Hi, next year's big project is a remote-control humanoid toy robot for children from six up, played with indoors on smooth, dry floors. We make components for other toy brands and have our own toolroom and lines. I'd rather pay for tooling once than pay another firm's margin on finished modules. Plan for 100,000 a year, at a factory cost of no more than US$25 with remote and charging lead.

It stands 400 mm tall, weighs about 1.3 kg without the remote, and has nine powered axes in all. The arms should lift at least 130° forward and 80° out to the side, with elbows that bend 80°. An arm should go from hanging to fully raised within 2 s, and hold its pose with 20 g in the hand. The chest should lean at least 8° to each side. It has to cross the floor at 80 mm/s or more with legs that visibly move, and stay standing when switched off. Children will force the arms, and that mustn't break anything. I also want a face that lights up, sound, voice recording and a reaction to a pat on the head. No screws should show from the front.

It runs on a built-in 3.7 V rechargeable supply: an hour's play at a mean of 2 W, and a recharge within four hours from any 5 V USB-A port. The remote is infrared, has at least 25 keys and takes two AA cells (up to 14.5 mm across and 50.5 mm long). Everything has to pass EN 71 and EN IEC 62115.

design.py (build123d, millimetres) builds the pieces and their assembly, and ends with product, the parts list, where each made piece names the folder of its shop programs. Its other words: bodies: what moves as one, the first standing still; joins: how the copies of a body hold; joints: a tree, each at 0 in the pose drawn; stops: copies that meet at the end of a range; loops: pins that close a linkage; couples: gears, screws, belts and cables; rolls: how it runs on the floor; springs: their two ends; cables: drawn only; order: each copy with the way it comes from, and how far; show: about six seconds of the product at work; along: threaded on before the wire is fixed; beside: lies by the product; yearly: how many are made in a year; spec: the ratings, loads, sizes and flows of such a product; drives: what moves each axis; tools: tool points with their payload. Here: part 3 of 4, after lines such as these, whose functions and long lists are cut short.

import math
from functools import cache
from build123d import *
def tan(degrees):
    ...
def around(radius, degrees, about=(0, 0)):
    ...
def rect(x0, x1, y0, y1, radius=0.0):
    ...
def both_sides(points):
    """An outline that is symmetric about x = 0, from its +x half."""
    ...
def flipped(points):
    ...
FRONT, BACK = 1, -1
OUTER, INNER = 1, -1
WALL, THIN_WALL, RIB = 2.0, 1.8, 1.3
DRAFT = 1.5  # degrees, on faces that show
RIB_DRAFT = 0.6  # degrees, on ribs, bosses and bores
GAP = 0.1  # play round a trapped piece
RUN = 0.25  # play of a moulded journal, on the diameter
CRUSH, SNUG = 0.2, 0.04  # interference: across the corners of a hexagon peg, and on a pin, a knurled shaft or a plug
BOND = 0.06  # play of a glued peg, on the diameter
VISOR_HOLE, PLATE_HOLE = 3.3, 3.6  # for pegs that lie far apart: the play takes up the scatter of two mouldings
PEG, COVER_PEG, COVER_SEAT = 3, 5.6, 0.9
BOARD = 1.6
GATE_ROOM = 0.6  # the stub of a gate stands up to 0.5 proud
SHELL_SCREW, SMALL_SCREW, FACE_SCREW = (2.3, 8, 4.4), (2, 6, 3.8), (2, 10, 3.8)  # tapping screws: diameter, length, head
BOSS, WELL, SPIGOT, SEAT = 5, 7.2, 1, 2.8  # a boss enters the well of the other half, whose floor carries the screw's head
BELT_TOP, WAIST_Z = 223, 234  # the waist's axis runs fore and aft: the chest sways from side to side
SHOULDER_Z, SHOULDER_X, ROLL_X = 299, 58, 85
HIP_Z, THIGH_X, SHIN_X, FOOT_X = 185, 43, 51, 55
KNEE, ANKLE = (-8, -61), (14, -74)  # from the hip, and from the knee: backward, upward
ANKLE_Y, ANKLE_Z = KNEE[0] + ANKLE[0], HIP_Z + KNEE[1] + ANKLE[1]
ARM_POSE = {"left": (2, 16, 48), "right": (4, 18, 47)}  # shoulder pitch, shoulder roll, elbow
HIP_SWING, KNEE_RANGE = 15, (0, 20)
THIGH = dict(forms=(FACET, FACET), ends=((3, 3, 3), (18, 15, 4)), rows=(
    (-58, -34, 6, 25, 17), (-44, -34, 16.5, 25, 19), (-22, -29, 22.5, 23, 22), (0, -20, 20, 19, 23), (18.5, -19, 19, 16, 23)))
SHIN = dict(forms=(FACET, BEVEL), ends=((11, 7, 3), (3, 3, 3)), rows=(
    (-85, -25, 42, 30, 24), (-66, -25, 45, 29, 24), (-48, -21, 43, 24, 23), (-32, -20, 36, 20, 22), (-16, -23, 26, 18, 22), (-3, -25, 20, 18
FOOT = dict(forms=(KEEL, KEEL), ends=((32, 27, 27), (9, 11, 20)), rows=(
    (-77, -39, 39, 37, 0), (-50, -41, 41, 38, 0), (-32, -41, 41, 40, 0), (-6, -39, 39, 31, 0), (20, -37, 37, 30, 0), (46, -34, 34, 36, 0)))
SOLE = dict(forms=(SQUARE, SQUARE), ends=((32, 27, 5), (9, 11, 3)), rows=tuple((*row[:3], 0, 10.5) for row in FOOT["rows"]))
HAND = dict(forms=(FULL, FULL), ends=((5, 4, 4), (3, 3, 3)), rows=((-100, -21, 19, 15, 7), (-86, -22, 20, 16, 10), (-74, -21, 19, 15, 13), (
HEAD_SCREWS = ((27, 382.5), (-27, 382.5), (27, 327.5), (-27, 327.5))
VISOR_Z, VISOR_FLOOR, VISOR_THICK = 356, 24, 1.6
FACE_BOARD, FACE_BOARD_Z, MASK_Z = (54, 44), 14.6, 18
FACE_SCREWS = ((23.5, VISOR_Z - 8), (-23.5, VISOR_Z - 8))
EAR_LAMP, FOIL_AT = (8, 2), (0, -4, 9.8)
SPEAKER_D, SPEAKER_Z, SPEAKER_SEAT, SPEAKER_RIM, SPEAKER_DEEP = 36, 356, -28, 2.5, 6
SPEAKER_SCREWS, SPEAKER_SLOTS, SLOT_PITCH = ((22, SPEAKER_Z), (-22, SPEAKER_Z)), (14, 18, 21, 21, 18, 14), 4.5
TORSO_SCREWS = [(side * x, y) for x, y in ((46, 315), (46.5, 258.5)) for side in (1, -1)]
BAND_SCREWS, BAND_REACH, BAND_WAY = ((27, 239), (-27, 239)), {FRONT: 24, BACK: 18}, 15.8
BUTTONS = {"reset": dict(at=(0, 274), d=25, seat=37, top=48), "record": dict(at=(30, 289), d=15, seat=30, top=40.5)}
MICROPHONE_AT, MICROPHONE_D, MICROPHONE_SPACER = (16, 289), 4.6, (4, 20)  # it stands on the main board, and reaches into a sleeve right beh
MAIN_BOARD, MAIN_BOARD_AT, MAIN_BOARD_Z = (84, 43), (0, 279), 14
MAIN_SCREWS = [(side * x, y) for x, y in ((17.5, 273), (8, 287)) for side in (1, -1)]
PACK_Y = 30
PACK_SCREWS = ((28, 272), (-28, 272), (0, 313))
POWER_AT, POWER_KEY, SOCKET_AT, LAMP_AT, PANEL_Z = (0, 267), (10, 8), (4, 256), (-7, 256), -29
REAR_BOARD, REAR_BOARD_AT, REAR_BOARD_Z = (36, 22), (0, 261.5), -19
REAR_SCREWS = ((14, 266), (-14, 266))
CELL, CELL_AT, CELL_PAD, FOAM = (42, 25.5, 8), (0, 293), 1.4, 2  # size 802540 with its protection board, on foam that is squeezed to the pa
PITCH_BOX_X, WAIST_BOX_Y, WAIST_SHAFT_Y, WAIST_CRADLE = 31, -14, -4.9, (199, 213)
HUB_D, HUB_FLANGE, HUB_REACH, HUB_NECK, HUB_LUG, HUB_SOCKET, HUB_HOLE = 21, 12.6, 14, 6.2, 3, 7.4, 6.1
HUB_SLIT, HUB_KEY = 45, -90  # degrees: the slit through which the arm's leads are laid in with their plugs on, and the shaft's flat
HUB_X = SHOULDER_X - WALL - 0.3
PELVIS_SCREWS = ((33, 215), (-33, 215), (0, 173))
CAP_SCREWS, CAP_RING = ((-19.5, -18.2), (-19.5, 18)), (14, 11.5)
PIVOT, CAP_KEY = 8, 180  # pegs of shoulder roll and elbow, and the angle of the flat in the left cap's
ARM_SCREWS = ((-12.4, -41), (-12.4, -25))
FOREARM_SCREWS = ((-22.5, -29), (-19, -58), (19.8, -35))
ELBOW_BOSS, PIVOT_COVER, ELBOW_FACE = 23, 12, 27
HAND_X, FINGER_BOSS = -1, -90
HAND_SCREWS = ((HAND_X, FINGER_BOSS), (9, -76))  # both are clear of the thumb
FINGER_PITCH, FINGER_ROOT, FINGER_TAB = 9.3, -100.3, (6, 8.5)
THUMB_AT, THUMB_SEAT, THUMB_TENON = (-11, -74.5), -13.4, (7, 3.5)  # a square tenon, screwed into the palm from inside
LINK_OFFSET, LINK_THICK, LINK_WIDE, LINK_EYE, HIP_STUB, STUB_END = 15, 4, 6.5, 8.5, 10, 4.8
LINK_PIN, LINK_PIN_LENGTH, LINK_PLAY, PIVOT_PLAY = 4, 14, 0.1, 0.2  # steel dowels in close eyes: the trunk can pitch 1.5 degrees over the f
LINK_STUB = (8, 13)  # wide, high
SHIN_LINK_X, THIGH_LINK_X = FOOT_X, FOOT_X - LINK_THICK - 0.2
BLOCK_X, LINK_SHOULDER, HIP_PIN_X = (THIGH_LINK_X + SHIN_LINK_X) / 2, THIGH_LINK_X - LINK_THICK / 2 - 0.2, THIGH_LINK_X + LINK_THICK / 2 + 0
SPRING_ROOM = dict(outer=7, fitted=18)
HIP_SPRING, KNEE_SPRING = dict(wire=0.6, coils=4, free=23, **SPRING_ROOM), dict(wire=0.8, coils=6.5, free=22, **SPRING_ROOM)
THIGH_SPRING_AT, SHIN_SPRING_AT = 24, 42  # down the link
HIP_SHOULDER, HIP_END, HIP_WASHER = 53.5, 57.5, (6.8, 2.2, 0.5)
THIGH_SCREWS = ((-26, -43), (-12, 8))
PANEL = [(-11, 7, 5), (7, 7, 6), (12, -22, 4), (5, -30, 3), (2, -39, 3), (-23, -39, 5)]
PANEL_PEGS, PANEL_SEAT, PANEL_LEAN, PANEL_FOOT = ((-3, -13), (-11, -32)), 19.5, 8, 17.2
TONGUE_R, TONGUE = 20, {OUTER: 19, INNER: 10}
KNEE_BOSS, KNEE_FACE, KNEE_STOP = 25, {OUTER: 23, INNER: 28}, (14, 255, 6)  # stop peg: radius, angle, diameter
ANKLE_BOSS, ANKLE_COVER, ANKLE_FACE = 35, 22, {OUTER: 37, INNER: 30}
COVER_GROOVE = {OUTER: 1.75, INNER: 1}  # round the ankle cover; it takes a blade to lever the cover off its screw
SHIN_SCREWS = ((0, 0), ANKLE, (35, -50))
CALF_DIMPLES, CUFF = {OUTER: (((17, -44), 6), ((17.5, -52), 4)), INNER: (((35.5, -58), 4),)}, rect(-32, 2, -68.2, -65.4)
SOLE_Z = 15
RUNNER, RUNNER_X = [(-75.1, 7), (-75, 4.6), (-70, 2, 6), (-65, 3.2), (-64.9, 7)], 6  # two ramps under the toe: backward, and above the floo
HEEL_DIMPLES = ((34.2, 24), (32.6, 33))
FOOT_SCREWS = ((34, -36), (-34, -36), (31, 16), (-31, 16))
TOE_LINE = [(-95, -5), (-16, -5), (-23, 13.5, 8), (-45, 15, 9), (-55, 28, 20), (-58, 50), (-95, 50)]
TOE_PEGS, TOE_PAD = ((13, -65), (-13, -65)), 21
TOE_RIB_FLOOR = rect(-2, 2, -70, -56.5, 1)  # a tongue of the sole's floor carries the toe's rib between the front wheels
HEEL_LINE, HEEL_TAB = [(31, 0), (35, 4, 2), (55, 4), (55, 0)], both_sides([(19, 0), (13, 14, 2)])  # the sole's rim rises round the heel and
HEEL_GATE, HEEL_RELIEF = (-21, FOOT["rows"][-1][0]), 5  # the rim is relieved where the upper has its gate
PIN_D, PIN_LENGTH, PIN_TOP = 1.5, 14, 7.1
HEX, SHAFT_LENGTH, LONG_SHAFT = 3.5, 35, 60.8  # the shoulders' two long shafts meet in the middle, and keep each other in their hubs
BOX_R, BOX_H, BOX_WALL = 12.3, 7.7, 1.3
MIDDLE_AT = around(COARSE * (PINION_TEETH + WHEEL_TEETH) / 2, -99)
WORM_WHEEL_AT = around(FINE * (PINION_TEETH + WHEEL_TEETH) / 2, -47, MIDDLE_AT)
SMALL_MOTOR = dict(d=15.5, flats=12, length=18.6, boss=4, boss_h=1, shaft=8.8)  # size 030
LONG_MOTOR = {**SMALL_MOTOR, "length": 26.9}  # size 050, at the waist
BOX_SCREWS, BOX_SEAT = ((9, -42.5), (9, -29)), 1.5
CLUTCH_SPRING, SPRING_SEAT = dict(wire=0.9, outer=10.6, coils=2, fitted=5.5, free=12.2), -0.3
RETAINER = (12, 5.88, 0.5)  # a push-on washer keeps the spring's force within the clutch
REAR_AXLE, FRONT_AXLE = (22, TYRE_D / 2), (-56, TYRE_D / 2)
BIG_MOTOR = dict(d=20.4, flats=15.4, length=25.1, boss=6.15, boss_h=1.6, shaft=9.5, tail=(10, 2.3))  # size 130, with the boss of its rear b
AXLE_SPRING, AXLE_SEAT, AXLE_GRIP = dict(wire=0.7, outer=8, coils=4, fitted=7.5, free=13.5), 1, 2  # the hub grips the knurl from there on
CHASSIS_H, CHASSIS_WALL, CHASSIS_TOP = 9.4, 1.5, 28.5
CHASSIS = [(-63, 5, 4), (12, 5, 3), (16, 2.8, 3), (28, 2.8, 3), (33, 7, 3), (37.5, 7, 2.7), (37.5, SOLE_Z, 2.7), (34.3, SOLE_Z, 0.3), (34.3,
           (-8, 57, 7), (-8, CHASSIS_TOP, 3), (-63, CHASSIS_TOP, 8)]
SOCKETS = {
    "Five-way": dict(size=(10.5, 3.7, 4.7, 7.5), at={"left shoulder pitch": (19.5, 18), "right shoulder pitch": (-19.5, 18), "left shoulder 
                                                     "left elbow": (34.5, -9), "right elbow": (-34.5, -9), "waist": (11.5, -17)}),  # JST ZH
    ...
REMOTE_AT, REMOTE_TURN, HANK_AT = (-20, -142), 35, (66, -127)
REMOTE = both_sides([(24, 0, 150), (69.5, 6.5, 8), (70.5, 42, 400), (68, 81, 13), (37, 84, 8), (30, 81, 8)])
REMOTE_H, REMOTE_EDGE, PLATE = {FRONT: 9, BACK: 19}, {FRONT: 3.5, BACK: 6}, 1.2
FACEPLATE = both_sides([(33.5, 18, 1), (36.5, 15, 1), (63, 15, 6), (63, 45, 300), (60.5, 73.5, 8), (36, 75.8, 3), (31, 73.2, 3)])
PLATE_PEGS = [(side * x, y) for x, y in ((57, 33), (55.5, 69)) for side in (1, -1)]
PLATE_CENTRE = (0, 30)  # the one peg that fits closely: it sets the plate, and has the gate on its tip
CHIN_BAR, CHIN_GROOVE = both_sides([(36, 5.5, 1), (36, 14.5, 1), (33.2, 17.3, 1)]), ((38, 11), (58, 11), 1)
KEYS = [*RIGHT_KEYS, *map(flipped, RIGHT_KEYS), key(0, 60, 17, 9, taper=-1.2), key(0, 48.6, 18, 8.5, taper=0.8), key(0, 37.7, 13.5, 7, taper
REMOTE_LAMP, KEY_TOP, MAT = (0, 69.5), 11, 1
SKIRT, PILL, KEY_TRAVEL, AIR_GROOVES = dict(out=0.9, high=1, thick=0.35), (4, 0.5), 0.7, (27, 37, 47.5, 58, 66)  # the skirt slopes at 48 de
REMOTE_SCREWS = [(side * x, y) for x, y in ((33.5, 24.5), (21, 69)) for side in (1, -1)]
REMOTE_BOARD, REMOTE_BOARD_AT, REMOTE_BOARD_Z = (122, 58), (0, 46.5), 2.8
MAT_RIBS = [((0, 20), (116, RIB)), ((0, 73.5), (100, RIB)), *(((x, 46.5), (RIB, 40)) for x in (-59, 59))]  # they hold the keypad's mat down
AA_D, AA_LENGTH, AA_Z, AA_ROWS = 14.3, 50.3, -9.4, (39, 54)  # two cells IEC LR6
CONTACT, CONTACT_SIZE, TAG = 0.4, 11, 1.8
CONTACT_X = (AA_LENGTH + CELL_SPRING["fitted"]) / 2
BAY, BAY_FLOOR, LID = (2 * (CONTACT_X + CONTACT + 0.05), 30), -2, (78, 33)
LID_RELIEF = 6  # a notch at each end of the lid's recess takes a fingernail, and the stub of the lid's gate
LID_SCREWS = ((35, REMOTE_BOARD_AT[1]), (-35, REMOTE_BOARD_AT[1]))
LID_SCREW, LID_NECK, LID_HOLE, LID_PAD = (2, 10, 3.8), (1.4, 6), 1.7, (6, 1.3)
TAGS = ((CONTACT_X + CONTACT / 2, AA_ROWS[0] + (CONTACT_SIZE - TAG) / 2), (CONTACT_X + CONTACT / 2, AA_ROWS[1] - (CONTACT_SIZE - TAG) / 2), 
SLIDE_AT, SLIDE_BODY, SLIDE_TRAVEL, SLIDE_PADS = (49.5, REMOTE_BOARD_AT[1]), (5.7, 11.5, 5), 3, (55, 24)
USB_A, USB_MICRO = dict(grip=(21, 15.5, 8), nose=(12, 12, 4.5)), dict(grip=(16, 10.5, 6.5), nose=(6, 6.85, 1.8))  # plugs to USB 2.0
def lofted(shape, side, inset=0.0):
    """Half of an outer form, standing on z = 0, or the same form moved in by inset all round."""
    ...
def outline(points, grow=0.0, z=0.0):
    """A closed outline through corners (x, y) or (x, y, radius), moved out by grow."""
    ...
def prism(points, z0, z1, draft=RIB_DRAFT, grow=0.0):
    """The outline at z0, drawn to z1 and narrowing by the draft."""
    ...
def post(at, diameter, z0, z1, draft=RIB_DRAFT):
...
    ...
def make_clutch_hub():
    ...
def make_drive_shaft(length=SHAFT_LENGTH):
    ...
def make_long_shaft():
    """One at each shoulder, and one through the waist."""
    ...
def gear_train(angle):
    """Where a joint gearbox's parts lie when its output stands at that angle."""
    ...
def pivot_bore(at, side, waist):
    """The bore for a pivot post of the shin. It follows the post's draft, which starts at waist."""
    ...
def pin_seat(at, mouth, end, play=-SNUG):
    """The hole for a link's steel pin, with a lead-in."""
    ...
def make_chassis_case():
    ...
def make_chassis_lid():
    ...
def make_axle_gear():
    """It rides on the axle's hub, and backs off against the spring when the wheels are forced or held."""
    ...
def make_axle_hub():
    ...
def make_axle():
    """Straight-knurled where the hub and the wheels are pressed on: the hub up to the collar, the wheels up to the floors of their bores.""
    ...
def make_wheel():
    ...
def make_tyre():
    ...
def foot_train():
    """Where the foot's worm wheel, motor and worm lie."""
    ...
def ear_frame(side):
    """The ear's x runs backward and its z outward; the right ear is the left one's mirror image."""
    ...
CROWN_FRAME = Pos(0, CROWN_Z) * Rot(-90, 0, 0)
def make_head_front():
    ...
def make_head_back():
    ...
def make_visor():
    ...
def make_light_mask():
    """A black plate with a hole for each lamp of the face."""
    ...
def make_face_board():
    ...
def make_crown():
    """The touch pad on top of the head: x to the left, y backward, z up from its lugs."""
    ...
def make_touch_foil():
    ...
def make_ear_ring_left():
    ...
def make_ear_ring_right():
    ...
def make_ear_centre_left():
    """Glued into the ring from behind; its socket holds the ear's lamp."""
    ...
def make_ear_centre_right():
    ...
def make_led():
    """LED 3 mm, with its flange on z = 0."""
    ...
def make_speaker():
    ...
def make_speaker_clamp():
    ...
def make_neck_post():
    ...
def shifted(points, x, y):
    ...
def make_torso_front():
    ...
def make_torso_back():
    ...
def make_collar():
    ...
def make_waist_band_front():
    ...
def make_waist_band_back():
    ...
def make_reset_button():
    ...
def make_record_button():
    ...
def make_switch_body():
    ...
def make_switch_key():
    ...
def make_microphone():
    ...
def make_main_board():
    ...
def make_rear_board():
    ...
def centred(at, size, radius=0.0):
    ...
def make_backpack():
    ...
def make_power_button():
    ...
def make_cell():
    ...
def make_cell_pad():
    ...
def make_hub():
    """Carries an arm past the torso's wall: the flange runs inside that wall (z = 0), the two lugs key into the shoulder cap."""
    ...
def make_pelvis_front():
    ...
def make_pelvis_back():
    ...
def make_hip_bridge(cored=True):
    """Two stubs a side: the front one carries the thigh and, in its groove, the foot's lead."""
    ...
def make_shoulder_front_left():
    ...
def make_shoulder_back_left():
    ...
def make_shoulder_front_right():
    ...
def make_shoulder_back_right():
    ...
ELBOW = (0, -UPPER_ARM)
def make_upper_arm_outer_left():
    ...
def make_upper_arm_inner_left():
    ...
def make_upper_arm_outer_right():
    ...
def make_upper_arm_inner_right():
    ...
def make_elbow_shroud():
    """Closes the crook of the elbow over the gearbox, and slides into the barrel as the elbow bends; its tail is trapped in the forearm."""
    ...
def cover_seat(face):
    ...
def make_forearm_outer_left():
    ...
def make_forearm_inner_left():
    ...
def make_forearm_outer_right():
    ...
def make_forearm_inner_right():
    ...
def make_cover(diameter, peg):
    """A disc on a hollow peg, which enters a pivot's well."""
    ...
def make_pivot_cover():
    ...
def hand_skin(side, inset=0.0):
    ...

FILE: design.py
@cache
def hand_half(side):
    room = hand_skin(side, THIN_WALL)
    with BuildPart() as part:
        join(hand_skin(side))
        if side == OUTER:
            join(raised(HAND, side, [(-17, -97.5, 2), (15, -97.5, 2), (14, -77, 3), (-16, -77, 3)], 1.4, 6))
            cut(*(prism(capsule((x, -92), (x, -87), 3.4), 10, 25, 0) - lofted(HAND, side, -0.8) for x in (-10, -1, 8)))
            hollow(room, *bosses(HAND_SCREWS, side), post(HAND_SCREWS[0], WELL, FINGER_TAB[1] + 0.05, 20, -RIB_DRAFT))
            cut(pocket(rect(-15, 13, -102, -95), side, FINGER_TAB[1]))
        else:
            socket, floor = centred(THUMB_AT, (THUMB_TENON[0] + 3.2,) * 2, 1.5), THUMB_SEAT + THUMB_TENON[1]
            join(prism(socket, THUMB_SEAT, -8, -DRAFT))
            hollow(room, *bosses(HAND_SCREWS, side), prism(socket, floor + THIN_WALL, -14, -RIB_DRAFT))
            join(prism(rect(-14, 12, -99.8, -98.3), 0, FINGER_TAB[0] - 0.05))
            cut(prism(centred(THUMB_AT, (THUMB_TENON[0],) * 2, 0.6), floor, -20, -RIB_DRAFT, 0.03), post(THUMB_AT, SHELL_SCREW[0] + 0.25, -5, -20, 0))
        screw_seats(HAND_SCREWS, side, room)
    return part.part


def make_hand_back_left():
    return hand_half(OUTER)


def make_palm_left():
    return hand_half(INNER)


def make_hand_back_right():
    return mirrored(hand_half(OUTER))


def make_palm_right():
    return mirrored(hand_half(INNER))


def digits(stations, count, pitch):
    """Fingers side by side along x, through stations (y, top, underside), with a groove between them and cored from below."""
    def section(y, top, under, cored=True):
        sides = [(k - count / 2) * pitch for k in range(count + 1)]
        core, lean = max((top - under) - 3.6, 0.3) if cored else 0.3, 0.12
        above = [p for x in sides[:-1] for p in ((x + lean * (x == sides[0]), top - 2), (x + 1.9, top), (x + pitch - 1.9, top))] + [(sides[-1] - lean, top - 2)]
        below = [p for x in sides[:0:-1] for p in ((x - 2.1, under), (x - 2.5, under + core), (x - pitch + 2.5, under + core), (x - pitch + 2.1, under))]
        return Wire.make_polygon([(x, y, z) for x, z in [(sides[0], under), *above, (sides[-1], under), *below]])

    return Solid.make_loft([section(*station) for station in stations], ruled=True)


def finger_hole(beyond):
    return rod(BOSS + 0.35, *((0, y, FINGER_ROOT - FINGER_BOSS) for y in (FINGER_TAB[0], FINGER_TAB[1] + beyond)))


def make_fingers(cored=True):
    """Four bent fingers: x across the hand, y toward its back, z away from the knuckles. The tab lies in a slot of the hand, and is threaded on its middle boss."""
    stations = ((14, 4, 0, False), (12, 7.7, 0, False), (11, 9.6, 0), (4, 13.5, 0), (3.4, 13.2, 1), (2.8, 14.3, 3), (-4, 18.5, 9), (-5, 17.8, 9.2), (-6, 18.4, 9), (-15, 16, 7), (-16, 14.6, 6.2), (-17, 14.4, 5.2), (-27, 4, -1))
    tips = [p for k in range(4) for p in (((k - 2) * FINGER_PITCH + 0.4, -18), ((k - 2) * FINGER_PITCH + 0.9, -25 + 2 * (k in (0, 3)), 2),
                                          ((k - 1) * FINGER_PITCH - 0.9, -25 + 2 * (k in (0, 3)), 2), ((k - 1) * FINGER_PITCH - 0.4, -18))]
    with BuildPart() as part:
        join(digits(stations, 4, FINGER_PITCH))
        keep(prism([(-25, 13.6), (-25, -17), *tips, (25, -17), (25, 13.6)], -2, 22, 1))
        join(prism(rect(-13.7, 13.7, *FINGER_TAB), 0, -16), prism(rect(-13.7, 13.7, *FINGER_TAB), 0, 8.82, -RIB_DRAFT))
        if cored:
            cut(finger_hole(1))
    return part.part


def make_thumb():
    """y toward the finger tips, z away from the palm."""
    stations = ((-4.5, 4.5, 0, False), (3.5, 11.5, 0, False), (4.2, 11.4, 1.5), (10, 16.5, 8), (11, 16, 8.3), (12, 16.8, 8.5), (18.5, 17, 9), (19.5, 16, 8.7), (20.5, 16.2, 8.2), (27.5, 11.5, 6.5))
    with BuildPart() as part:
        join(digits(stations, 1, FINGER_PITCH))
        keep(prism([(-6, -4.3), (6, -4.3), (6, 20), (3, 26.8, 2), (-3, 26.8, 2), (-6, 20)], -1, 20, 1))
        join(prism(centred((0, 0), (THUMB_TENON[0],) * 2, 0.6), -THUMB_TENON[1], 1, -RIB_DRAFT))
        cut(pilot((0, 0), SHELL_SCREW, -THUMB_TENON[1], 1, 8.5))
    return part.part


# ================================================================ legs
def link_point(end, down):
    """A place on a leg's inner link, so far down from its upper pin."""
    return LINK_OFFSET + end[0] * down / math.hypot(*end), end[1] * down / math.hypot(*end)


def spring_seat(end, down, plane, side):
    """A rib beside the link, with a notch as long as the centring spring: it takes the spring's ends whichever way the link slides."""
    half, tip = SPRING_ROOM["fitted"] / 2, side * plane + LINK_THICK / 2 + 0.25
    seat = rib(link_point(end, down - half - 4), link_point(end, down + half + 4), side, tip, 2)
    notch = prism([(x, y) for x, y, _ in capsule(link_point(end, down - half + 3), link_point(end, down + half - 3), 6)], side * (tip - 1), plane + side * (SPRING_ROOM["outer"] / 2 + 0.2), 0)
    return seat - notch


def thigh_skin(side, inset=0.0):
    tongue = drum(KNEE, 2 * TONGUE_R - 0.4, side, TONGUE[side], 1.5, inset) & prism(rect(-40, KNEE[0] + 13, -90, -30), 0, side * 30, 1, -inset)
    with BuildPart() as part:
        join(lofted(THIGH, side, inset))
        cut(post(KNEE, KNEE_BOSS + 1.8 + 2 * inset, side * (TONGUE[side] - inset), side * 40, -1))
        join(tongue, slab([(-24, -3, 1.5), (-20, 20.5, 17), (21, 20.5, 17), (23.5, -16, 1.5)], side, 13 if side == OUTER else 19, 1.5, inset))
    return part.part

@cache
def thigh_half(side):
    room, plane = thigh_skin(side, WALL), THIGH_LINK_X - THIGH_X
    seat, stop_r, stop_angle, stop_d = spring_seat(KNEE, THIGH_SPRING_AT, plane, side), *KNEE_STOP
    with BuildPart() as part:
        join(thigh_skin(side))
        hollow(room, seat, *bosses(THIGH_SCREWS, side), post((0, 0), HIP_STUB + 3.4, -14 if side == INNER else HIP_SHOULDER - THIGH_X + 0.2, side * 40, -RIB_DRAFT))
        if side == INNER:
            join(seat & prism(rect(-40, 40, -60, 0), -1, 10, 0))
        screw_seats(THIGH_SCREWS, side, room)
        cut(pivot_bore(KNEE, side, SHIN_X - THIGH_X), pocket([(-18, -90), (-18, -73), (-6, -66), (-6, -47), (28, -40), (28, -90)], side, TONGUE[OUTER] - WALL - 0.05 if side == OUTER else 1.5, 0))
        if side == OUTER:
            cut(bore((0, 0), STUB_END + RUN - 0.1, 5, 30), post((0, 0), 7.4, HIP_END - THIGH_X - 0.2, 30, -RIB_DRAFT), *(post(at, PEG, 10, 30, 0) for at in PANEL_PEGS))
        else:
            ends = math.degrees((LINK_STUB[1] - LINK_STUB[0]) / 2 / LINK_OFFSET) + HIP_SWING - 0.3
            cut(bore((0, 0), HIP_STUB + RUN - 0.05, -13, -30), arc_slot(LINK_OFFSET + 0.1, -ends, ends, LINK_STUB[0] + 0.5, -12, -30))
            cut(arc_slot(stop_r, stop_angle + KNEE_RANGE[0], stop_angle + KNEE_RANGE[1], stop_d + 0.1, -5, -12, KNEE))
    return part.part


def make_thigh_outer_left():
    return thigh_half(OUTER)


def make_thigh_inner_left():
    return thigh_half(INNER)


def make_thigh_outer_right():
    return mirrored(thigh_half(OUTER))


def make_thigh_inner_right():
    return mirrored(thigh_half(INNER))


@cache
def make_thigh_panel_left():
    """It hides the hip's screw."""
    lean = Pos(0, 0, PANEL_SEAT) * Rot(-PANEL_LEAN, 0, 0)
    cover = lambda inset: lean * Solid.make_loft([outline(PANEL, grow - inset, z) for grow, z in ((3, -9), (0, 2.5 - inset / 2), (-2.2, 4.6 - inset))], ruled=True)
    with BuildPart() as part:
        join(cover(0))
        keep(prism(rect(-40, 40, -60, 30), 12, 40, 0))
        cut(cover(THIN_WALL), lofted(THIGH, OUTER, -0.05))
        join(*(crush_peg(at, PEG, *(PANEL_SEAT + up - at[1] * tan(PANEL_LEAN) for up in (3.5, -3.5))) for at in PANEL_PEGS))
    return part.part


def make_thigh_panel_right():
    return mirrored(make_thigh_panel_left())


def shin_skin(side, inset=0.0):
    with BuildPart() as part:
        join(lofted(SHIN, side, inset), drum((0, 0), KNEE_BOSS - 0.6, side, KNEE_FACE[side], 2.5, inset))
        join(turned([(0, 0), (ANKLE_BOSS / 2 + 0.5 - inset, 0), (ANKLE_BOSS / 2 - inset, ANKLE_FACE[side] - 3.5 - 0.9 * inset), (ANKLE_BOSS / 2 - 3.5 - inset / 2, ANKLE_FACE[side] - 1.4 * inset),
                     (0, ANKLE_FACE[side] - 1.4 * inset)], ANKLE, side))
        join(slab([(12, -14), (26, -13, 2), (28, 2.2, 2), (22.5, 2.2, 1), (12, -5)], side, 12.5 if side == OUTER else 16, 2, inset))
        join(slab([(-15, -68.8), (-15, -57), (-25.5, -57, 3), (-32.5, -63.5, 3), (-32.5, -68.8, 1.6)], side, 15 if side == OUTER else 7, 1.2, inset))
        if not inset:
            join(raised(SHIN, side, CUFF, 0.7, 0))
            cut(*(dimple(SHIN, side, at, d, 0.5) for at, d in CALF_DIMPLES[side]))
    return part.part


@cache
def shin_half(side):
    room, plane = shin_skin(side, WALL), SHIN_LINK_X - SHIN_X
    seat, stop_r, stop_angle, stop_d = spring_seat(ANKLE, SHIN_SPRING_AT, plane, side), *KNEE_STOP
    cheek, tower = TONGUE[side] + side * (THIGH_X - SHIN_X) + 0.3, CHASSIS_H + side * plane + 0.2
    with BuildPart() as part:
        join(shin_skin(side))
        hollow(room, seat, *bosses(SHIN_SCREWS[2:], side))
        cut(post((0, 0), 2 * TONGUE_R + 1, side * cheek, -side, -1), prism(rect(-13.5, 13.5, 0, 20), side * cheek, -side, -1), pocket(rect(-3.5, 40, -95, -78), side, tower + 0.5, 0))
        cut(pocket([(10, 5), (22.6, 5), (21.6, -6), (23, -16), (10, -16)], side, SHIN_LINK_X - SHIN_X + 5, 0))
        join(post((0, 0), WELL, 0, side * (KNEE_FACE[side] - 1), -RIB_DRAFT), post(ANKLE, WELL, 0, side * (ANKLE_FACE[side] - 1), -RIB_DRAFT))
        join(*(prism(capsule(around(-6, turn, ANKLE), around(6, turn, ANKLE), RIB), side * tower, side * (ANKLE_FACE[side] - 1), -RIB_DRAFT) for turn in (0, 90)))
        if side == INNER:
            join(seat & prism(rect(-40, 60, -70, 0), -1, 10, 0), post(around(stop_r, stop_angle), stop_d, -cheek + 2.6, -21, -RIB_DRAFT))
        screw_seats(SHIN_SCREWS, side, room)
        seat_z = ANKLE_FACE[side] - COVER_SEAT
        cut(post(ANKLE, ANKLE_COVER + 2 * COVER_GROOVE[side], side * seat_z, side * 40, 0), post(ANKLE, COVER_PEG, side * (seat_z - 3), side * 40, 0))
        if side == OUTER:
            cut(bore(ANKLE, 4.6, 18, 40), *cover_seat(KNEE_FACE[side]))
        else:
            cut(turned([(6.6, -1 - KNEE_FACE[side]), (6.7, 0.6 - KNEE_FACE[side]), (7.9, 0.6 - KNEE_FACE[side]), (8, -1 - KNEE_FACE[side])]))
    return part.part


def make_shin_outer_left():
    return shin_half(OUTER)


def make_shin_inner_left():
    return shin_half(INNER)


def make_shin_outer_right():
    return mirrored(shin_half(OUTER))


def make_shin_inner_right():
    return mirrored(shin_half(INNER))


def make_ankle_cover():
    return make_cover(ANKLE_COVER, crush_peg((0, 0), COVER_PEG, 0, -2.8))


def make_link(end, down):
    """An inner link, along -y from its upper eye, with a window for the centring spring."""
    length, window = math.hypot(*end), (SPRING_ROOM["outer"] + 0.4, SPRING_ROOM["fitted"])
    with BuildPart() as part:
        with BuildSketch():
            with Locations((0, -length / 2)):
                Rectangle(LINK_WIDE, length)
            with Locations((0, 0), (0, -length)):
                Circle(LINK_EYE / 2)
            with Locations((0, -down)):
                RectangleRounded(window[0] + 4.2, window[1] + 8, 4.5)
                Rectangle(*window, mode=Mode.SUBTRACT)
        extrude(amount=LINK_THICK / 2, both=True)
        cut(*(pin_seat(at, -LINK_THICK / 2, LINK_THICK, LINK_PLAY) for at in ((0, 0), (0, -length))))
    return part.part


def make_thigh_link():
    return make_link(KNEE, THIGH_SPRING_AT)


def make_shin_link():
    return make_link(ANKLE, SHIN_SPRING_AT)


def knee_slot(beyond):
    half = SHIN_LINK_X - BLOCK_X + LINK_THICK / 2 + 0.1
    return Plane.YZ * prism(rect(-10, 10, -half, half), WELL / 2 + 2.6, LINK_OFFSET + 4 + beyond, -RIB_DRAFT)


def make_knee_block(cored=True):
    """A sleeve on the knee's pivot, and a fork with the one pin on which both links turn, so that the foot stays parallel to the pelvis."""
    half = LINK_PIN_LENGTH / 2
    with BuildPart() as part:
        join(*(prism([(-6, -6.8, 5.9), (LINK_OFFSET + 4.1, -4.1, 3.5), (LINK_OFFSET + 4.1, 4.1, 3.5), (-6, 6.8, 5.9)], 0, way * half) for way in (1, -1)))
        cut(post((0, 0), WELL + PIVOT_PLAY + 2 * half * tan(RIB_DRAFT), -8, 8, 0), pin_seat((LINK_OFFSET, 0), half, -8))
        if cored:
            cut(knee_slot(1))
    return part.part


# ================================================================ feet: x to the left, y backward, z up from the sole's rim
def across_foot(points):
    return Solid.extrude(Plane.YZ.offset(-60) * Face(outline(points)), (120, 0, 0))


def make_foot_upper():
    room, chassis_top = lofted(FOOT, 1, WALL), CHASSIS_TOP - SOLE_Z
    with BuildPart() as part:
        join(lofted(FOOT, 1), raised(FOOT, 1, rect(-19, 19, -54.4, -20), 1.4, 20))
        hollow(room, *bosses(FOOT_SCREWS, 1), rib((-8, -48), (8, -48), 1, chassis_top + GAP), rib((0, ANKLE_Y + 35.2), (0, 50), 1, GAP, 1.8))
        screw_seats(FOOT_SCREWS, 1, room)
        cut(*(post(at, PEG, 5, 50, 0) for at in TOE_PEGS))
        cut(*(prism(capsule((way * x, y), (way * (x + 8), y), 4.5), 8, 50, -RIB_DRAFT) - lofted(FOOT, 1, 0.7) for x, y in HEEL_DIMPLES for way in (1, -1)))
        cut(prism(both_sides([(12.5, -43.5, 2), (12.5, -35.5, 1), (29, -35.5, 8), (29, 38.2, 14)]), 5, 50, -1).cut(*(post(at, BOSS + 1.2, 0, 55, 0) for at in FOOT_SCREWS[2:])))
        cut(across_foot([(-35.5, 50), (-35, 31, 8), (-27, 23.2, 8), (30, 23.2, 6), (38, 30, 6), (38.2, 50)]))
        cut(rod(ANKLE_BOSS + 2, (-45, ANKLE_Y, ANKLE_Z - SOLE_Z), (45, ANKLE_Y, ANKLE_Z - SOLE_Z)))
        cut(prism(rect(-0.3, 0.3, -56, -40), 20, 50, 0) - lofted(FOOT, 1, -1))
    return part.part


def make_toe_cap():
    pad = Plane.XZ.offset(60) * prism(both_sides([(TOE_PAD, -1), (TOE_PAD, 13, 2), (14, 24, 2)]), 0, 30, 0)
    with BuildPart() as part:
        join(lofted(FOOT, 1, -1.7))
        keep(across_foot(TOE_LINE))
        join(pad & lofted(FOOT, 1, -2.7))
        hollow(lofted(FOOT, 1, -GAP), *(post(at, PEG - BOND, 25.5, 50, 0) for at in TOE_PEGS))
    return part.part


def make_sole():
    room, floor = lofted(SOLE, -1, 0.5), CHASSIS[0][1] - SOLE_Z
    rim = lofted(FOOT, 1, -GAP).faces().sort_by(Axis.Z)[0].outer_wire()
    inside = Solid.make_loft([rim, rim.transform_geometry(Matrix([[1.007, 0, 0, 0], [0, 1.007, 0, 0], [0, 0, 1, 20]]))], ruled=True)  # with draft
    heel = across_foot(HEEL_LINE).fuse(Plane.XZ.offset(-55) * prism(HEEL_TAB, 0, 12, 0)) & lofted(FOOT, 1, -1.95)
    with BuildPart() as part:
        join(lofted(SOLE, -1, -1.7), heel - inside, prism(rect(-TOE_PAD, TOE_PAD, -90, -60), 0, -9) & lofted(SOLE, -1, -2.7))
        join(*(across_foot(shifted(RUNNER, 0, -SOLE_Z)) & prism(centred((way * RUNNER_X, -70), (2.4, 14)), -8, -SOLE_Z, 3) for way in (1, -1)))
        hollow(room, *bosses(FOOT_SCREWS, -1), *(rib((-42, y), (42, y), -1, 2) for y in (-27, -4)), rib((0, -80), (0, -55), -1, 2))
        screw_seats(FOOT_SCREWS, -1, room)
        cut(prism(centred(HEEL_GATE, (HEEL_RELIEF, 2 * GATE_ROOM)), 0, 15, -RIB_DRAFT))
        cut(pocket(rect(-CHASSIS_H, CHASSIS_H, ANKLE_Y + CHASSIS[0][0], 10), -1, -floor - GAP))
        cut(*(prism(centred((0, ANKLE_Y + y), (41, 27), 2), -5, -15, 0) - prism(TOE_RIB_FLOOR, 0, -20, 0) for y, _ in (REAR_AXLE, FRONT_AXLE)))
    return part.part


# ================================================================ plugs and sockets
def make_socket(kind):
    length, width, height, _ = SOCKETS[kind]["size"]
    with BuildPart() as part:
        Box(length, width, height, align=(Align.CENTER, Align.CENTER, Align.MIN))
        cut(prism(centred((0, 0), (length - 1.2, width - 1.2)), 1, height, 0), prism(centred((0, width / 2), (2, 2)), 1, height, 0))
    return part.part


def make_plug(kind):
    """Its key runs in the slot of the socket."""
    length, width, _, top = SOCKETS[kind]["size"]
    with BuildPart() as part:
        join(prism(centred((0, 0), (length - 1.2, width - 1.2)), 1, top, 0, SNUG / 2), prism(rect(-0.9, 0.9, 0, width / 2), 1, top, 0))
    return part.part


def make_usb_grip(plug):
    """Along x from the end of its bend relief."""
    length, width, height = plug["grip"]
    with BuildPart() as part:
        Box(length, width, height, align=(Align.MIN, Align.CENTER, Align.CENTER))
        fillet(part.edges().filter_by(Axis.X), 0.35 * height)
        chamfer(part.faces().sort_by(Axis.X)[0].edges(), 0.25 * height)
        join(Solid.make_cone(1.9, 2.4, 6, Plane((-5, 0, 0), z_dir=(1, 0, 0))))
    return part.part


def make_usb_nose(plug):
    length, width, height = plug["nose"]
    with BuildPart() as part:
        with Locations((plug["grip"][0], 0, 0)):
            Box(length, width, height, align=(Align.MIN, Align.CENTER, Align.CENTER))
        with Locations((plug["grip"][0] + 2, 0, 0.2 * height)):
            Box(length, width - 0.6, 0.45 * height, align=(Align.MIN, Align.CENTER, Align.CENTER), mode=Mode.SUBTRACT)
    return part.part


# ================================================================ remote
def middle_of(points):
    return tuple((min(p[k] for p in points) + max(p[k] for p in points)) / 2 for k in (0, 1))


def remote_skin(side, inset=0.0):
    top = REMOTE_H[side] - inset - (PLATE - 0.4 if inset and side == FRONT else 0)
    with BuildPart() as part:
        join(prism(REMOTE, 0, side * top, 1, -inset))
        fillet(part.faces().sort_by(Axis.Z)[-(side > 0)].edges(), REMOTE_EDGE[side] - inset)
        if side == BACK:
            cut(prism(centred(REMOTE_BOARD_AT, LID, 3), THIN_WALL + inset - REMOTE_H[BACK], -25, -1, GAP + inset),
                prism(centred(REMOTE_BOARD_AT, BAY), BAY_FLOOR + 0.8 * inset, -25, -RIB_DRAFT, 0.8 * inset))
    return part.part


def remote_half(side):
    room, floor = remote_skin(side, WALL), side * (REMOTE_H[side] - WALL)
    standing = bosses(REMOTE_SCREWS, side)
    if side == BACK:
        standing += [*(post(at, 4.8, -6, -25, -RIB_DRAFT) for at in LID_SCREWS), *(post(at, LID_PAD[0] + 3, -14, -25, -RIB_DRAFT) for at in LID_SCREWS),
                     prism(centred(SLIDE_AT, SLIDE_BODY), floor + 3, -25, -RIB_DRAFT, RIB)]
    with BuildPart() as part:
        join(remote_skin(side))
        hollow(room, *standing)
        screw_seats(REMOTE_SCREWS, side, room)
        cut(rod(5, (0, 77, 0), (0, 85, 0)))
        if side == FRONT:
            join(prism(CHIN_BAR, REMOTE_H[FRONT] - 0.5, REMOTE_H[FRONT] + 0.5, 10))
            cut(*(prism(hand(capsule(*CHIN_GROOVE)), REMOTE_H[FRONT] - 0.4, 12, -1) for hand in (list, flipped)))
            join(*(prism(centred(at, size), REMOTE_BOARD_Z + BOARD + MAT, floor, -RIB_DRAFT) for at, size in MAT_RIBS))
            cut(prism(FACEPLATE, REMOTE_H[FRONT] - PLATE, 12, 0, GAP), *(prism(points, 5, 12, 0, 0.3) for points in KEYS))
            cut(post(PLATE_CENTRE, PEG, 5, 12, 0), *(post(at, PLATE_HOLE, 5, 12, 0) for at in PLATE_PEGS), post(REMOTE_LAMP, 3.2, 5, 12, 0))
        else:
            join(*(prism(centred((x, REMOTE_BOARD_AT[1]), (RIB, 30)), REMOTE_BOARD_Z, floor - 0.5, -RIB_DRAFT) for x in (-59, 59)),
                 *(prism(centred((x, REMOTE_BOARD_AT[1]), (RIB, 28)), REMOTE_BOARD_Z, BAY_FLOOR + 1, -RIB_DRAFT) for x in (-22, 22)))
            cut(prism(centred(REMOTE_BOARD_AT, (LID[0] + 2 * GATE_ROOM, LID_RELIEF)), THIN_WALL - REMOTE_H[BACK], -25, -1))
            seat = THIN_WALL + LID_PAD[1] - REMOTE_H[BACK]
            cut(*(hole for at in LID_SCREWS for hole in (bore(at, LID_PAD[0] + 0.3, seat, -20), bore(at, LID_SCREW[0] + 0.3, seat + 3, -20), pilot(at, LID_SCREW, seat, 1, 8.6))))
            cut(*(prism(rect(*sorted((x - math.copysign(1.2, x), math.copysign(BAY[0] / 2, x))), y - 1.3, y + 1.3), BAY_FLOOR - 0.5, 1, 0) for x, y in TAGS))
            cut(prism(centred(SLIDE_AT, SLIDE_BODY), floor, floor + 4, 0, BOND / 2), prism(centred(SLIDE_AT, (3.6, 3.6 + SLIDE_TRAVEL)), floor + 1, -25, 0))
    return part.part


def make_remote_front():
    return remote_half(FRONT)


def make_remote_back():
    return remote_half(BACK)


def make_faceplate():
    with BuildPart() as part:
        join(prism(FACEPLATE, 0, PLATE, 0), *(post(at, PEG - BOND, 0, -1.5, 0) for at in (PLATE_CENTRE, *PLATE_PEGS)))
        cut(*(prism(points, -1, 3, 0, 0.3) for points in KEYS), post(REMOTE_LAMP, 4, -1, 3, 0))
    return part.part


def pill_places():
    return [Pos(*middle_of(points), KEY_TRAVEL) for points in KEYS]


def make_pill():
    with BuildPart() as part:
        Cylinder(PILL[0] / 2, PILL[1], align=(Align.CENTER, Align.CENTER, Align.MIN))
    return part.part


def make_keypad():
    """Each key stands on a thin sloping skirt, over a carbon pill that is moulded in; grooves under the mat let the air out."""
    top, base, out = KEY_TOP - REMOTE_BOARD_Z - BOARD, MAT + SKIRT["high"], SKIRT["out"]
    under = SKIRT["thick"] * math.hypot(out, SKIRT["high"]) / out
    layers = lambda points, *stations: Solid.make_loft([outline(points, grow, z) for grow, z in stations], ruled=True)
    with BuildPart() as part:
        join(prism(centred(REMOTE_BOARD_AT, REMOTE_BOARD, 3), 0, MAT, 0, -1))
        join(*(layers(points, (out, MAT), (0, base), (-0.1, top - 0.6), (-0.6, top)) for points in KEYS))
        cut(*(layers(points, (out, -1), (out, MAT - under), (0, base - under)) - post(middle_of(points), PILL[0] + 0.6, KEY_TRAVEL + 0.2, base, 0) for points in KEYS))
        cut(*(place * make_pill() for place in pill_places()), *(prism(centred((0, y), (REMOTE_BOARD[0], 1)), -1, 0.25, 0) for y in AIR_GROOVES))
        cut(*(post(at, BOSS + 0.4, -1, 2, 0) for at in REMOTE_SCREWS), post(REMOTE_LAMP, 4.2, -1, 2, 0))
    return part.part


def make_remote_board():
    with BuildPart() as part:
        join(prism(centred(REMOTE_BOARD_AT, REMOTE_BOARD, 3), 0, BOARD, 0))
        cut(*(post(at, BOSS + 0.3, -1, 2, 0) for at in REMOTE_SCREWS), *(post(at, TAG + 0.1, -1, 2, 0) for at in TAGS))
        cut(*(post((REMOTE_LAMP[0] + x, REMOTE_LAMP[1]), 0.9, -1, 2, 0) for x in (-1.27, 1.27)))
    return part.part


def make_battery_lid():
    with BuildPart() as part:
        join(prism(centred((0, 0), LID, 3), 0, THIN_WALL, 0), *(post((x, 0), LID_PAD[0], 0, -LID_PAD[1], 0) for x, _ in LID_SCREWS))
        cut(*(turned([(0, -2), (LID_HOLE / 2, -2), (LID_HOLE / 2, THIN_WALL / 2), (2.1, THIN_WALL / 2), (2.1, 3), (0, 3)], (x, 0)) for x, _ in LID_SCREWS))
    return part.part


def contact_outline(wide, tag_at):
    """x across the cells, y from their axes toward the board, in which the tag is soldered."""
    half, tip = CONTACT_SIZE / 2, REMOTE_BOARD_Z + BOARD - AA_Z
    points = [(-wide / 2, -half, 1), (wide / 2, -half, 1), (wide / 2, half, 1), (tag_at + TAG / 2, half, 0.4), (tag_at + TAG / 2, tip, 0.4), (tag_at - TAG / 2, tip, 0.4), (tag_at - TAG / 2, half, 0.4),
              (-wide / 2, half, 1)]
    return points if tag_at + TAG < wide / 2 else points[:2] + points[4:]


END_CONTACT, BRIDGE_CONTACT = contact_outline(CONTACT_SIZE, (CONTACT_SIZE - TAG) / 2), contact_outline(CONTACT_SIZE + AA_ROWS[1] - AA_ROWS[0], 0)


def make_end_contact():
    with BuildPart() as part:
        join(prism(END_CONTACT, -CONTACT / 2, CONTACT / 2, 0))
    return part.part


def make_bridge_contact():
    with BuildPart() as part:
        join(prism(BRIDGE_CONTACT, -CONTACT / 2, CONTACT / 2, 0))
    return part.part


def make_aa_cell():
    with BuildPart() as part:
        join(turned([(0, 0), (AA_D / 2, 0, 0.4), (AA_D / 2, AA_LENGTH - 1.2, 0.4), (2.55, AA_LENGTH - 1.2), (2.55, AA_LENGTH), (0, AA_LENGTH)]))
    return part.part


def make_slide_body():
    with BuildPart() as part:
        Box(*SLIDE_BODY, align=(Align.CENTER, Align.CENTER, Align.MIN))
        cut(prism(centred((0, 0), (4.1, 6 + SLIDE_TRAVEL)), 0.5, 3, 0), prism(centred((0, 0), (3.1, 3.1 + SLIDE_TRAVEL)), -1, 1, 0))
    return part.part


def make_slide_knob():
    with BuildPart() as part:
        join(prism(centred((0, 0), (4, 6)), 0.55, 2.95, 0), prism(centred((0, 0), (3, 3)), 1, -3.5, 0))
    return part.part


# ================================================================ where the pieces stand
TRUNK, LIMB = Plane.XZ.location, Plane.YZ.location
SIDES, WAYS = ("left", "right"), (1, -1)


def on(frame, way, at=(0, 0), z=0.0):
    """A place in a frame, z along it; with way -1 both face the other way."""
    return frame * Pos(*at, way * z) * Rot(0, 90 - 90 * way, 0)


def framed(origin, x, z):
    return Plane(origin, x_dir=x, z_dir=z).location


def turn_in(box, keyed):
    """The angle at which a gearbox's output stands when its shaft is keyed in that frame."""
    x = (box.inverse() * keyed).x_axis.direction
    return math.degrees(math.atan2(x.Y, x.X))


SHOULDERS = [Pos(way * ROLL_X, 0, SHOULDER_Z) * Rot(-ARM_POSE[side][0], 0, 0) for side, way in zip(SIDES, WAYS)]
CAPS = [shoulder * TRUNK for shoulder in SHOULDERS]
UPPER_ARMS = [shoulder * Rot(0, -way * ARM_POSE[side][1], 0) * LIMB for shoulder, side, way in zip(SHOULDERS, SIDES, WAYS)]
FOREARMS = [upper * Pos(*ELBOW) * Rot(0, 0, -ARM_POSE[side][2]) for upper, side in zip(UPPER_ARMS, SIDES)]
HUBS = [shoulder * framed((way * (HUB_X - ROLL_X), 0, 0), (0, 0, -way), (way, 0, 0)) for shoulder, way in zip(SHOULDERS, WAYS)]
GEARBOXES = [*(framed((way * PITCH_BOX_X, 0, SHOULDER_Z), (0, -way, 0), (-way, 0, 0)) for way in WAYS), *(upper * Rot(0, 90, 0) for upper in UPPER_ARMS), *FOREARMS,
             framed((0, WAIST_BOX_Y, WAIST_Z), (-1, 0, 0), (0, 1, 0))]
# Over the whole travel no shaft's flat comes within 70 degrees of its sensor's tags, where the track has its gap.
KEYED = [*(hub * Rot(0, 0, HUB_KEY) for hub in HUBS), CAPS[0] * Rot(0, 0, CAP_KEY), CAPS[1] * Rot(0, 0, 180 - CAP_KEY), *UPPER_ARMS, TRUNK]
TRAINS = [{part: box * place for part, place in gear_train(turn_in(box, keyed)).items()} for box, keyed in zip(GEARBOXES, KEYED)]
THIGHS = [Pos(way * THIGH_X, 0, HIP_Z) * LIMB for way in WAYS]
SHINS = [Pos(way * SHIN_X, KNEE[0], HIP_Z + KNEE[1]) * LIMB for way in WAYS]
BLOCKS = [Pos(way * BLOCK_X, KNEE[0], HIP_Z + KNEE[1]) * LIMB for way in WAYS]
THIGH_LINKS = [Pos(way * THIGH_LINK_X, LINK_OFFSET, HIP_Z) * LIMB * Rot(0, 0, math.degrees(math.atan2(KNEE[0], -KNEE[1]))) for way in WAYS]
SHIN_LINKS = [Pos(way * SHIN_LINK_X, KNEE[0] + LINK_OFFSET, HIP_Z + KNEE[1]) * LIMB * Rot(0, 0, math.degrees(math.atan2(ANKLE[0], -ANKLE[1]))) for way in WAYS]
LEG_SPRINGS = [link * Pos(0, -down - SPRING_ROOM["fitted"] / 2) * Rot(-90, 0, 0) for links, down in ((THIGH_LINKS, THIGH_SPRING_AT), (SHIN_LINKS, SHIN_SPRING_AT)) for link in links]
FEET = [Pos(way * FOOT_X, 0, SOLE_Z) for way in WAYS]
DRIVES = [Pos(way * FOOT_X, ANKLE_Y, 0) * LIMB for way in WAYS]
FOOT_TRAINS = [{part: drive * place for part, place in foot_train().items()} for drive in DRIVES]
AXLES = [drive * Pos(*at) for at in (REAR_AXLE, FRONT_AXLE) for drive in DRIVES]
EARS = [TRUNK * ear_frame(way) for way in WAYS]
PACK = TRUNK * Pos(0, 0, -PACK_Y)
MAIN = TRUNK * Pos(*MAIN_BOARD_AT, MAIN_BOARD_Z)
PLUGS = {kind: [MAIN * Pos(*at, BOARD) for at in socket["at"].values()] for kind, socket in SOCKETS.items()}
FACE = TRUNK * Pos(0, VISOR_Z, FACE_BOARD_Z)
REAR = on(PACK, -1, REAR_BOARD_AT, -REAR_BOARD_Z)
SWITCHES = [*(TRUNK * Pos(*button["at"], MAIN_BOARD_Z + BOARD) for button in BUTTONS.values()), on(PACK, -1, POWER_AT, BOARD - REAR_BOARD_Z)]
HANDSET = Pos(*REMOTE_AT) * Rot(0, 0, REMOTE_TURN) * TRUNK
SLIDE = HANDSET * Pos(*SLIDE_AT, WALL - REMOTE_H[BACK])
AA_WAYS = [HANDSET * framed((-way * CONTACT_X, y, AA_Z), (0, 1, 0), (way, 0, 0)) for y, way in zip(AA_ROWS, WAYS)]
CONTACTS = [HANDSET * framed((x, y, AA_Z), (0, way, 0), (way, 0, 0)) for (x, _), y, way in zip(TAGS, (*AA_ROWS, REMOTE_BOARD_AT[1]), (1, -1, 1))]
USB_PLUGS = {"A": Pos(78, -95, USB_A["grip"][2] / 2) * Rot(0, 0, 28), "micro": Pos(59, -94, 4.4) * Rot(0, 0, 40) * Rot(0, -35, 0)}

if __name__ == "__main__":
    shell_screw, small_screw, face_screw = make_screw(SHELL_SCREW), make_screw(SMALL_SCREW), make_screw(FACE_SCREW)
    gearbox_case, gearbox_lid, chassis_case, chassis_lid = make_gearbox_case(), make_gearbox_lid(), make_chassis_case(), make_chassis_lid()
    worm, worm_wheel, middle_gear, output_gear, axle_gear = make_worm(), make_worm_wheel(), make_middle_gear(), make_output_gear(), make_axle_gear()
    clutch_hub, clutch_spring, retainer, gear_pin = make_clutch_hub(), make_coil(CLUTCH_SPRING), make_ring(*RETAINER), make_dowel(PIN_D, PIN_LENGTH)
    joint_motor, joint_rotor, waist_motor, waist_rotor, foot_motor, foot_rotor = (make(motor) for motor in (SMALL_MOTOR, LONG_MOTOR, BIG_MOTOR) for make in (make_motor_can, make_motor_rotor))
    sensor, sensor_rotor, hub, drive_shaft, long_shaft = make_sensor_body(), make_sensor_rotor(), make_hub(), make_drive_shaft(), make_long_shaft()
    shroud, pivot_cover, fingers, thumb, ankle_cover = make_elbow_shroud(), make_pivot_cover(), make_fingers(), make_thumb(), make_ankle_cover()
    thigh_link, shin_link, knee_block, link_pin = make_thigh_link(), make_shin_link(), make_knee_block(), make_dowel(LINK_PIN, LINK_PIN_LENGTH)
    hip_spring, knee_spring, axle_spring, axle_hub = make_coil(HIP_SPRING), make_coil(KNEE_SPRING), make_coil(AXLE_SPRING), make_axle_hub()

    foot_upper, toe_cap, sole, axle, wheel, tyre = make_foot_upper(), make_toe_cap(), make_sole(), make_axle(), make_wheel(), make_tyre()
    led, switch, switch_key, end_contact, aa_cell, pill, lid_screw = make_led(), make_switch_body(), make_switch_key(), make_end_contact(), make_aa_cell(), make_pill(), make_captive_screw()
    assembly = Compound(children=[
        TRUNK * make_pelvis_front(),  # Pelvis front-1
        TRUNK * make_pelvis_back(),  # Pelvis back-1
        *[on(TRUNK, -1, at, SEAT) * shell_screw for at in PELVIS_SCREWS],  # Pelvis screw
        Pos(0, 0, HIP_Z) * make_hip_bridge(),  # Hip bridge-1
        *[on(thigh, way, z=HIP_END - THIGH_X) * make_ring(*HIP_WASHER) for thigh, way in zip(THIGHS, WAYS)],  # Hip washer
        *[on(thigh, way, z=HIP_END - THIGH_X + HIP_WASHER[2]) * small_screw for thigh, way in zip(THIGHS, WAYS)],  # Hip screw
        TRUNK * make_torso_front(),  # Torso front-1
        TRUNK * make_torso_back(),  # Torso back-1
        *[on(TRUNK, -1, at, SEAT) * shell_screw for at in TORSO_SCREWS],  # Torso screw
        TRUNK * make_waist_band_front(),  # Waist band front-1
        TRUNK * make_waist_band_back(),  # Waist band back-1
        *[on(TRUNK, -1, at, SEAT) * shell_screw for at in BAND_SCREWS],  # Waist screw
        TRUNK * make_collar(),  # Collar-1
        TRUNK * Pos(*BUTTONS["reset"]["at"]) * make_reset_button(),  # Reset button-1
        TRUNK * Pos(*BUTTONS["record"]["at"]) * make_record_button(),  # Record button-1
        PACK * Pos(*POWER_AT) * make_power_button(),  # Power button-1
        *[place * switch for place in SWITCHES],  # Switch
        *[place * switch_key for place in SWITCHES],  # Switch key
        TRUNK * Pos(*MICROPHONE_AT, MAIN_BOARD_Z + BOARD) * make_microphone(),  # Microphone-1
        MAIN * make_main_board(),  # Main board-1
        *[TRUNK * Pos(*at, MAIN_BOARD_Z + BOARD) * small_screw for at in MAIN_SCREWS],  # Main board screw
        *[place * make_socket("Five-way") for place in PLUGS["Five-way"]],  # Five-way socket
        *[place * make_plug("Five-way") for place in PLUGS["Five-way"]],  # Five-way plug
        *[place * make_socket("Two-way") for place in PLUGS["Two-way"]],  # Two-way socket
        *[place * make_plug("Two-way") for place in PLUGS["Two-way"]],  # Two-way plug
        PLUGS["Supply"][0] * make_socket("Supply"),  # Supply socket-1
        PLUGS["Supply"][0] * make_plug("Supply"),  # Supply plug-1
        PLUGS["Face"][0] * make_socket("Face"),  # Face socket-1
        PLUGS["Face"][0] * make_plug("Face"),  # Face plug-1
        PLUGS["Speaker"][0] * make_socket("Speaker"),  # Speaker socket-1
        PLUGS["Speaker"][0] * make_plug("Speaker"),  # Speaker plug-1
        PACK * make_backpack(),  # Backpack-1
        *[PACK * Pos(*at, WALL) * shell_screw for at in PACK_SCREWS],  # Backpack screw
        REAR * make_rear_board(),  # Rear board-1
        *[PACK * Pos(*at, REAR_BOARD_Z) * small_screw for at in REAR_SCREWS],  # Rear board screw
        PACK * Pos(*CELL_AT) * make_cell(),  # Lithium cell-1
        PACK * Pos(*CELL_AT, -CELL[2] - CELL_PAD) * make_cell_pad(),  # Cell pad-1
        TRUNK * make_neck_post(),  # Neck post-1
        TRUNK * make_head_front(),  # Head front-1
        TRUNK * make_head_back(),  # Head back-1
        *[on(TRUNK, -1, at, SEAT) * shell_screw for at in HEAD_SCREWS],  # Head screw
        TRUNK * make_visor(),  # Visor-1
        TRUNK * Pos(0, VISOR_Z, MASK_Z) * make_light_mask(),  # Light mask-1
        FACE * make_face_board(),  # Face board-1
        *[on(TRUNK, -1, at, -FACE_BOARD_Z) * face_screw for at in FACE_SCREWS],  # Face board screw
        TRUNK * CROWN_FRAME * make_crown(),  # Crown-1
        TRUNK * CROWN_FRAME * Pos(*FOIL_AT) * make_touch_foil(),  # Touch foil-1
        EARS[0] * make_ear_ring_left(),  # Left ear ring-1
        EARS[1] * make_ear_ring_right(),  # Right ear ring-1
        EARS[0] * make_ear_centre_left(),  # Left ear centre-1
        EARS[1] * make_ear_centre_right(),  # Right ear centre-1
        *[on(ear, way, EAR_LAMP, -1.5) * led for ear, way in zip(EARS, WAYS)],  # Ear lamp
        TRUNK * Pos(0, SPEAKER_Z, SPEAKER_SEAT) * make_speaker(),  # Speaker-1
        TRUNK * Pos(0, SPEAKER_Z, SPEAKER_SEAT + SPEAKER_RIM) * make_speaker_clamp(),  # Speaker clamp-1
        *[TRUNK * Pos(*at, SPEAKER_SEAT + SPEAKER_RIM + BOARD) * small_screw for at in SPEAKER_SCREWS],  # Speaker screw
        *[place * hub for place in HUBS],  # Hub
        *[place * Pos(0, 0, HUB_SOCKET - WALL - LONG_SHAFT / 2) * long_shaft for place in KEYED[:2]],  # Long shaft
        TRAINS[6]["output"] * Pos(0, 0, WAIST_SHAFT_Y - WAIST_BOX_Y) * long_shaft,  # Long shaft-3
        *[train["output"] * drive_shaft for train in TRAINS[2:6]],  # Drive shaft
        *[box * gearbox_case for box in GEARBOXES[:6]],  # Gearbox case
        *[box * gearbox_lid for box in GEARBOXES[:6]],  # Gearbox lid
        GEARBOXES[6] * make_waist_case(),  # Waist case-1
        GEARBOXES[6] * make_waist_lid(),  # Waist lid-1
        *[box * Pos(*at, BOX_SEAT) * small_screw for box in GEARBOXES for at in BOX_SCREWS],  # Gearbox screw
        *[box * Pos(*at, PIN_TOP - PIN_LENGTH) * gear_pin for box in GEARBOXES for at in (MIDDLE_AT, WORM_WHEEL_AT)],  # Gear pin
        *[train["motor"] * joint_motor for train in TRAINS[:6]],  # Joint motor
        *[train["motor"] * joint_rotor for train in TRAINS[:6]],  # Joint rotor
        TRAINS[6]["motor"] * waist_motor,  # Waist motor-1
        TRAINS[6]["motor"] * waist_rotor,  # Waist rotor-1
        *[train["worm"] * worm for train in TRAINS + FOOT_TRAINS],  # Worm
        *[train["wheel"] * worm_wheel for train in TRAINS + FOOT_TRAINS],  # Worm wheel
        *[train["middle"] * middle_gear for train in TRAINS],  # Middle gear
        *[train["output"] * output_gear for train in TRAINS],  # Output gear
        *[train["output"] * clutch_hub for train in TRAINS],  # Clutch hub
        *[box * Pos(0, 0, SPRING_SEAT - CLUTCH_SPRING["fitted"]) * clutch_spring for box in GEARBOXES],  # Clutch spring
        *[box * Pos(0, 0, SPRING_SEAT - CLUTCH_SPRING["fitted"] - RETAINER[2]) * retainer for box in GEARBOXES],  # Spring retainer
        *[place * Pos(0, 0, AXLE_SEAT - AXLE_SPRING["fitted"] - RETAINER[2]) * retainer for place in AXLES[:2]],  # Spring retainer
        *[box * Pos(0, 0, BOX_H) * sensor for box in GEARBOXES],  # Angle sensor
        *[train["output"] * Pos(0, 0, BOX_H) * sensor_rotor for train in TRAINS],  # Sensor rotor
        CAPS[0] * make_shoulder_front_left(),  # Left shoulder front-1
        CAPS[0] * make_shoulder_back_left(),  # Left shoulder back-1
        CAPS[1] * make_shoulder_front_right(),  # Right shoulder front-1
        CAPS[1] * make_shoulder_back_right(),  # Right shoulder back-1
        *[on(cap, -1, (way * x, y), SEAT) * shell_screw for cap, way in zip(CAPS, WAYS) for x, y in CAP_SCREWS],  # Shoulder screw
        UPPER_ARMS[0] * make_upper_arm_outer_left(),  # Left upper arm outer-1
        UPPER_ARMS[0] * make_upper_arm_inner_left(),  # Left upper arm inner-1
        UPPER_ARMS[1] * make_upper_arm_outer_right(),  # Right upper arm outer-1
        UPPER_ARMS[1] * make_upper_arm_inner_right(),  # Right upper arm inner-1
        *[on(upper, -way, at, SEAT) * shell_screw for upper, way in zip(UPPER_ARMS, WAYS) for at in ARM_SCREWS],  # Upper arm screw
        FOREARMS[0] * make_forearm_outer_left(),  # Left forearm outer-1
        FOREARMS[0] * make_forearm_inner_left(),  # Left forearm inner-1
        FOREARMS[1] * make_forearm_outer_right(),  # Right forearm outer-1
        FOREARMS[1] * make_forearm_inner_right(),  # Right forearm inner-1
        *[on(fore, -way, at, SEAT) * shell_screw for fore, way in zip(FOREARMS, WAYS) for at in FOREARM_SCREWS],  # Forearm screw
        *[fore * shroud for fore in FOREARMS],  # Elbow shroud
        *[on(fore, way, z=ELBOW_FACE - COVER_SEAT) * pivot_cover for fore, way in zip(FOREARMS, WAYS)],  # Pivot cover
        FOREARMS[0] * make_hand_back_left(),  # Left hand back-1
        FOREARMS[0] * make_palm_left(),  # Left palm-1
        FOREARMS[1] * make_hand_back_right(),  # Right hand back-1
        FOREARMS[1] * make_palm_right(),  # Right palm-1
        *[on(fore, -way, at, SEAT) * shell_screw for fore, way in zip(FOREARMS, WAYS) for at in HAND_SCREWS],  # Hand screw
        *[fore * framed((HAND_X, FINGER_ROOT, 0), (way, 0, 0), (0, -1, 0)) * fingers for fore, way in zip(FOREARMS, WAYS)],  # Fingers
        *[fore * framed((*THUMB_AT, way * THUMB_SEAT), (way, 0, 0), (0, 0, -way)) * thumb for fore, way in zip(FOREARMS, WAYS)],  # Thumb
        *[on(fore, way, THUMB_AT, THUMB_SEAT + THUMB_TENON[1] + THIN_WALL) * shell_screw for fore, way in zip(FOREARMS, WAYS)],  # Thumb screw
        THIGHS[0] * make_thigh_outer_left(),  # Left thigh outer-1
        THIGHS[0] * make_thigh_inner_left(),  # Left thigh inner-1
        THIGHS[0] * make_thigh_panel_left(),  # Left thigh panel-1
        THIGHS[1] * make_thigh_outer_right(),  # Right thigh outer-1
        THIGHS[1] * make_thigh_inner_right(),  # Right thigh inner-1
        THIGHS[1] * make_thigh_panel_right(),  # Right thigh panel-1
        *[on(thigh, -way, at, SEAT) * shell_screw for thigh, way in zip(THIGHS, WAYS) for at in THIGH_SCREWS],  # Thigh screw
        SHINS[0] * make_shin_outer_left(),  # Left shin outer-1
        SHINS[0] * make_shin_inner_left(),  # Left shin inner-1
        SHINS[1] * make_shin_outer_right(),  # Right shin outer-1
        SHINS[1] * make_shin_inner_right(),  # Right shin inner-1
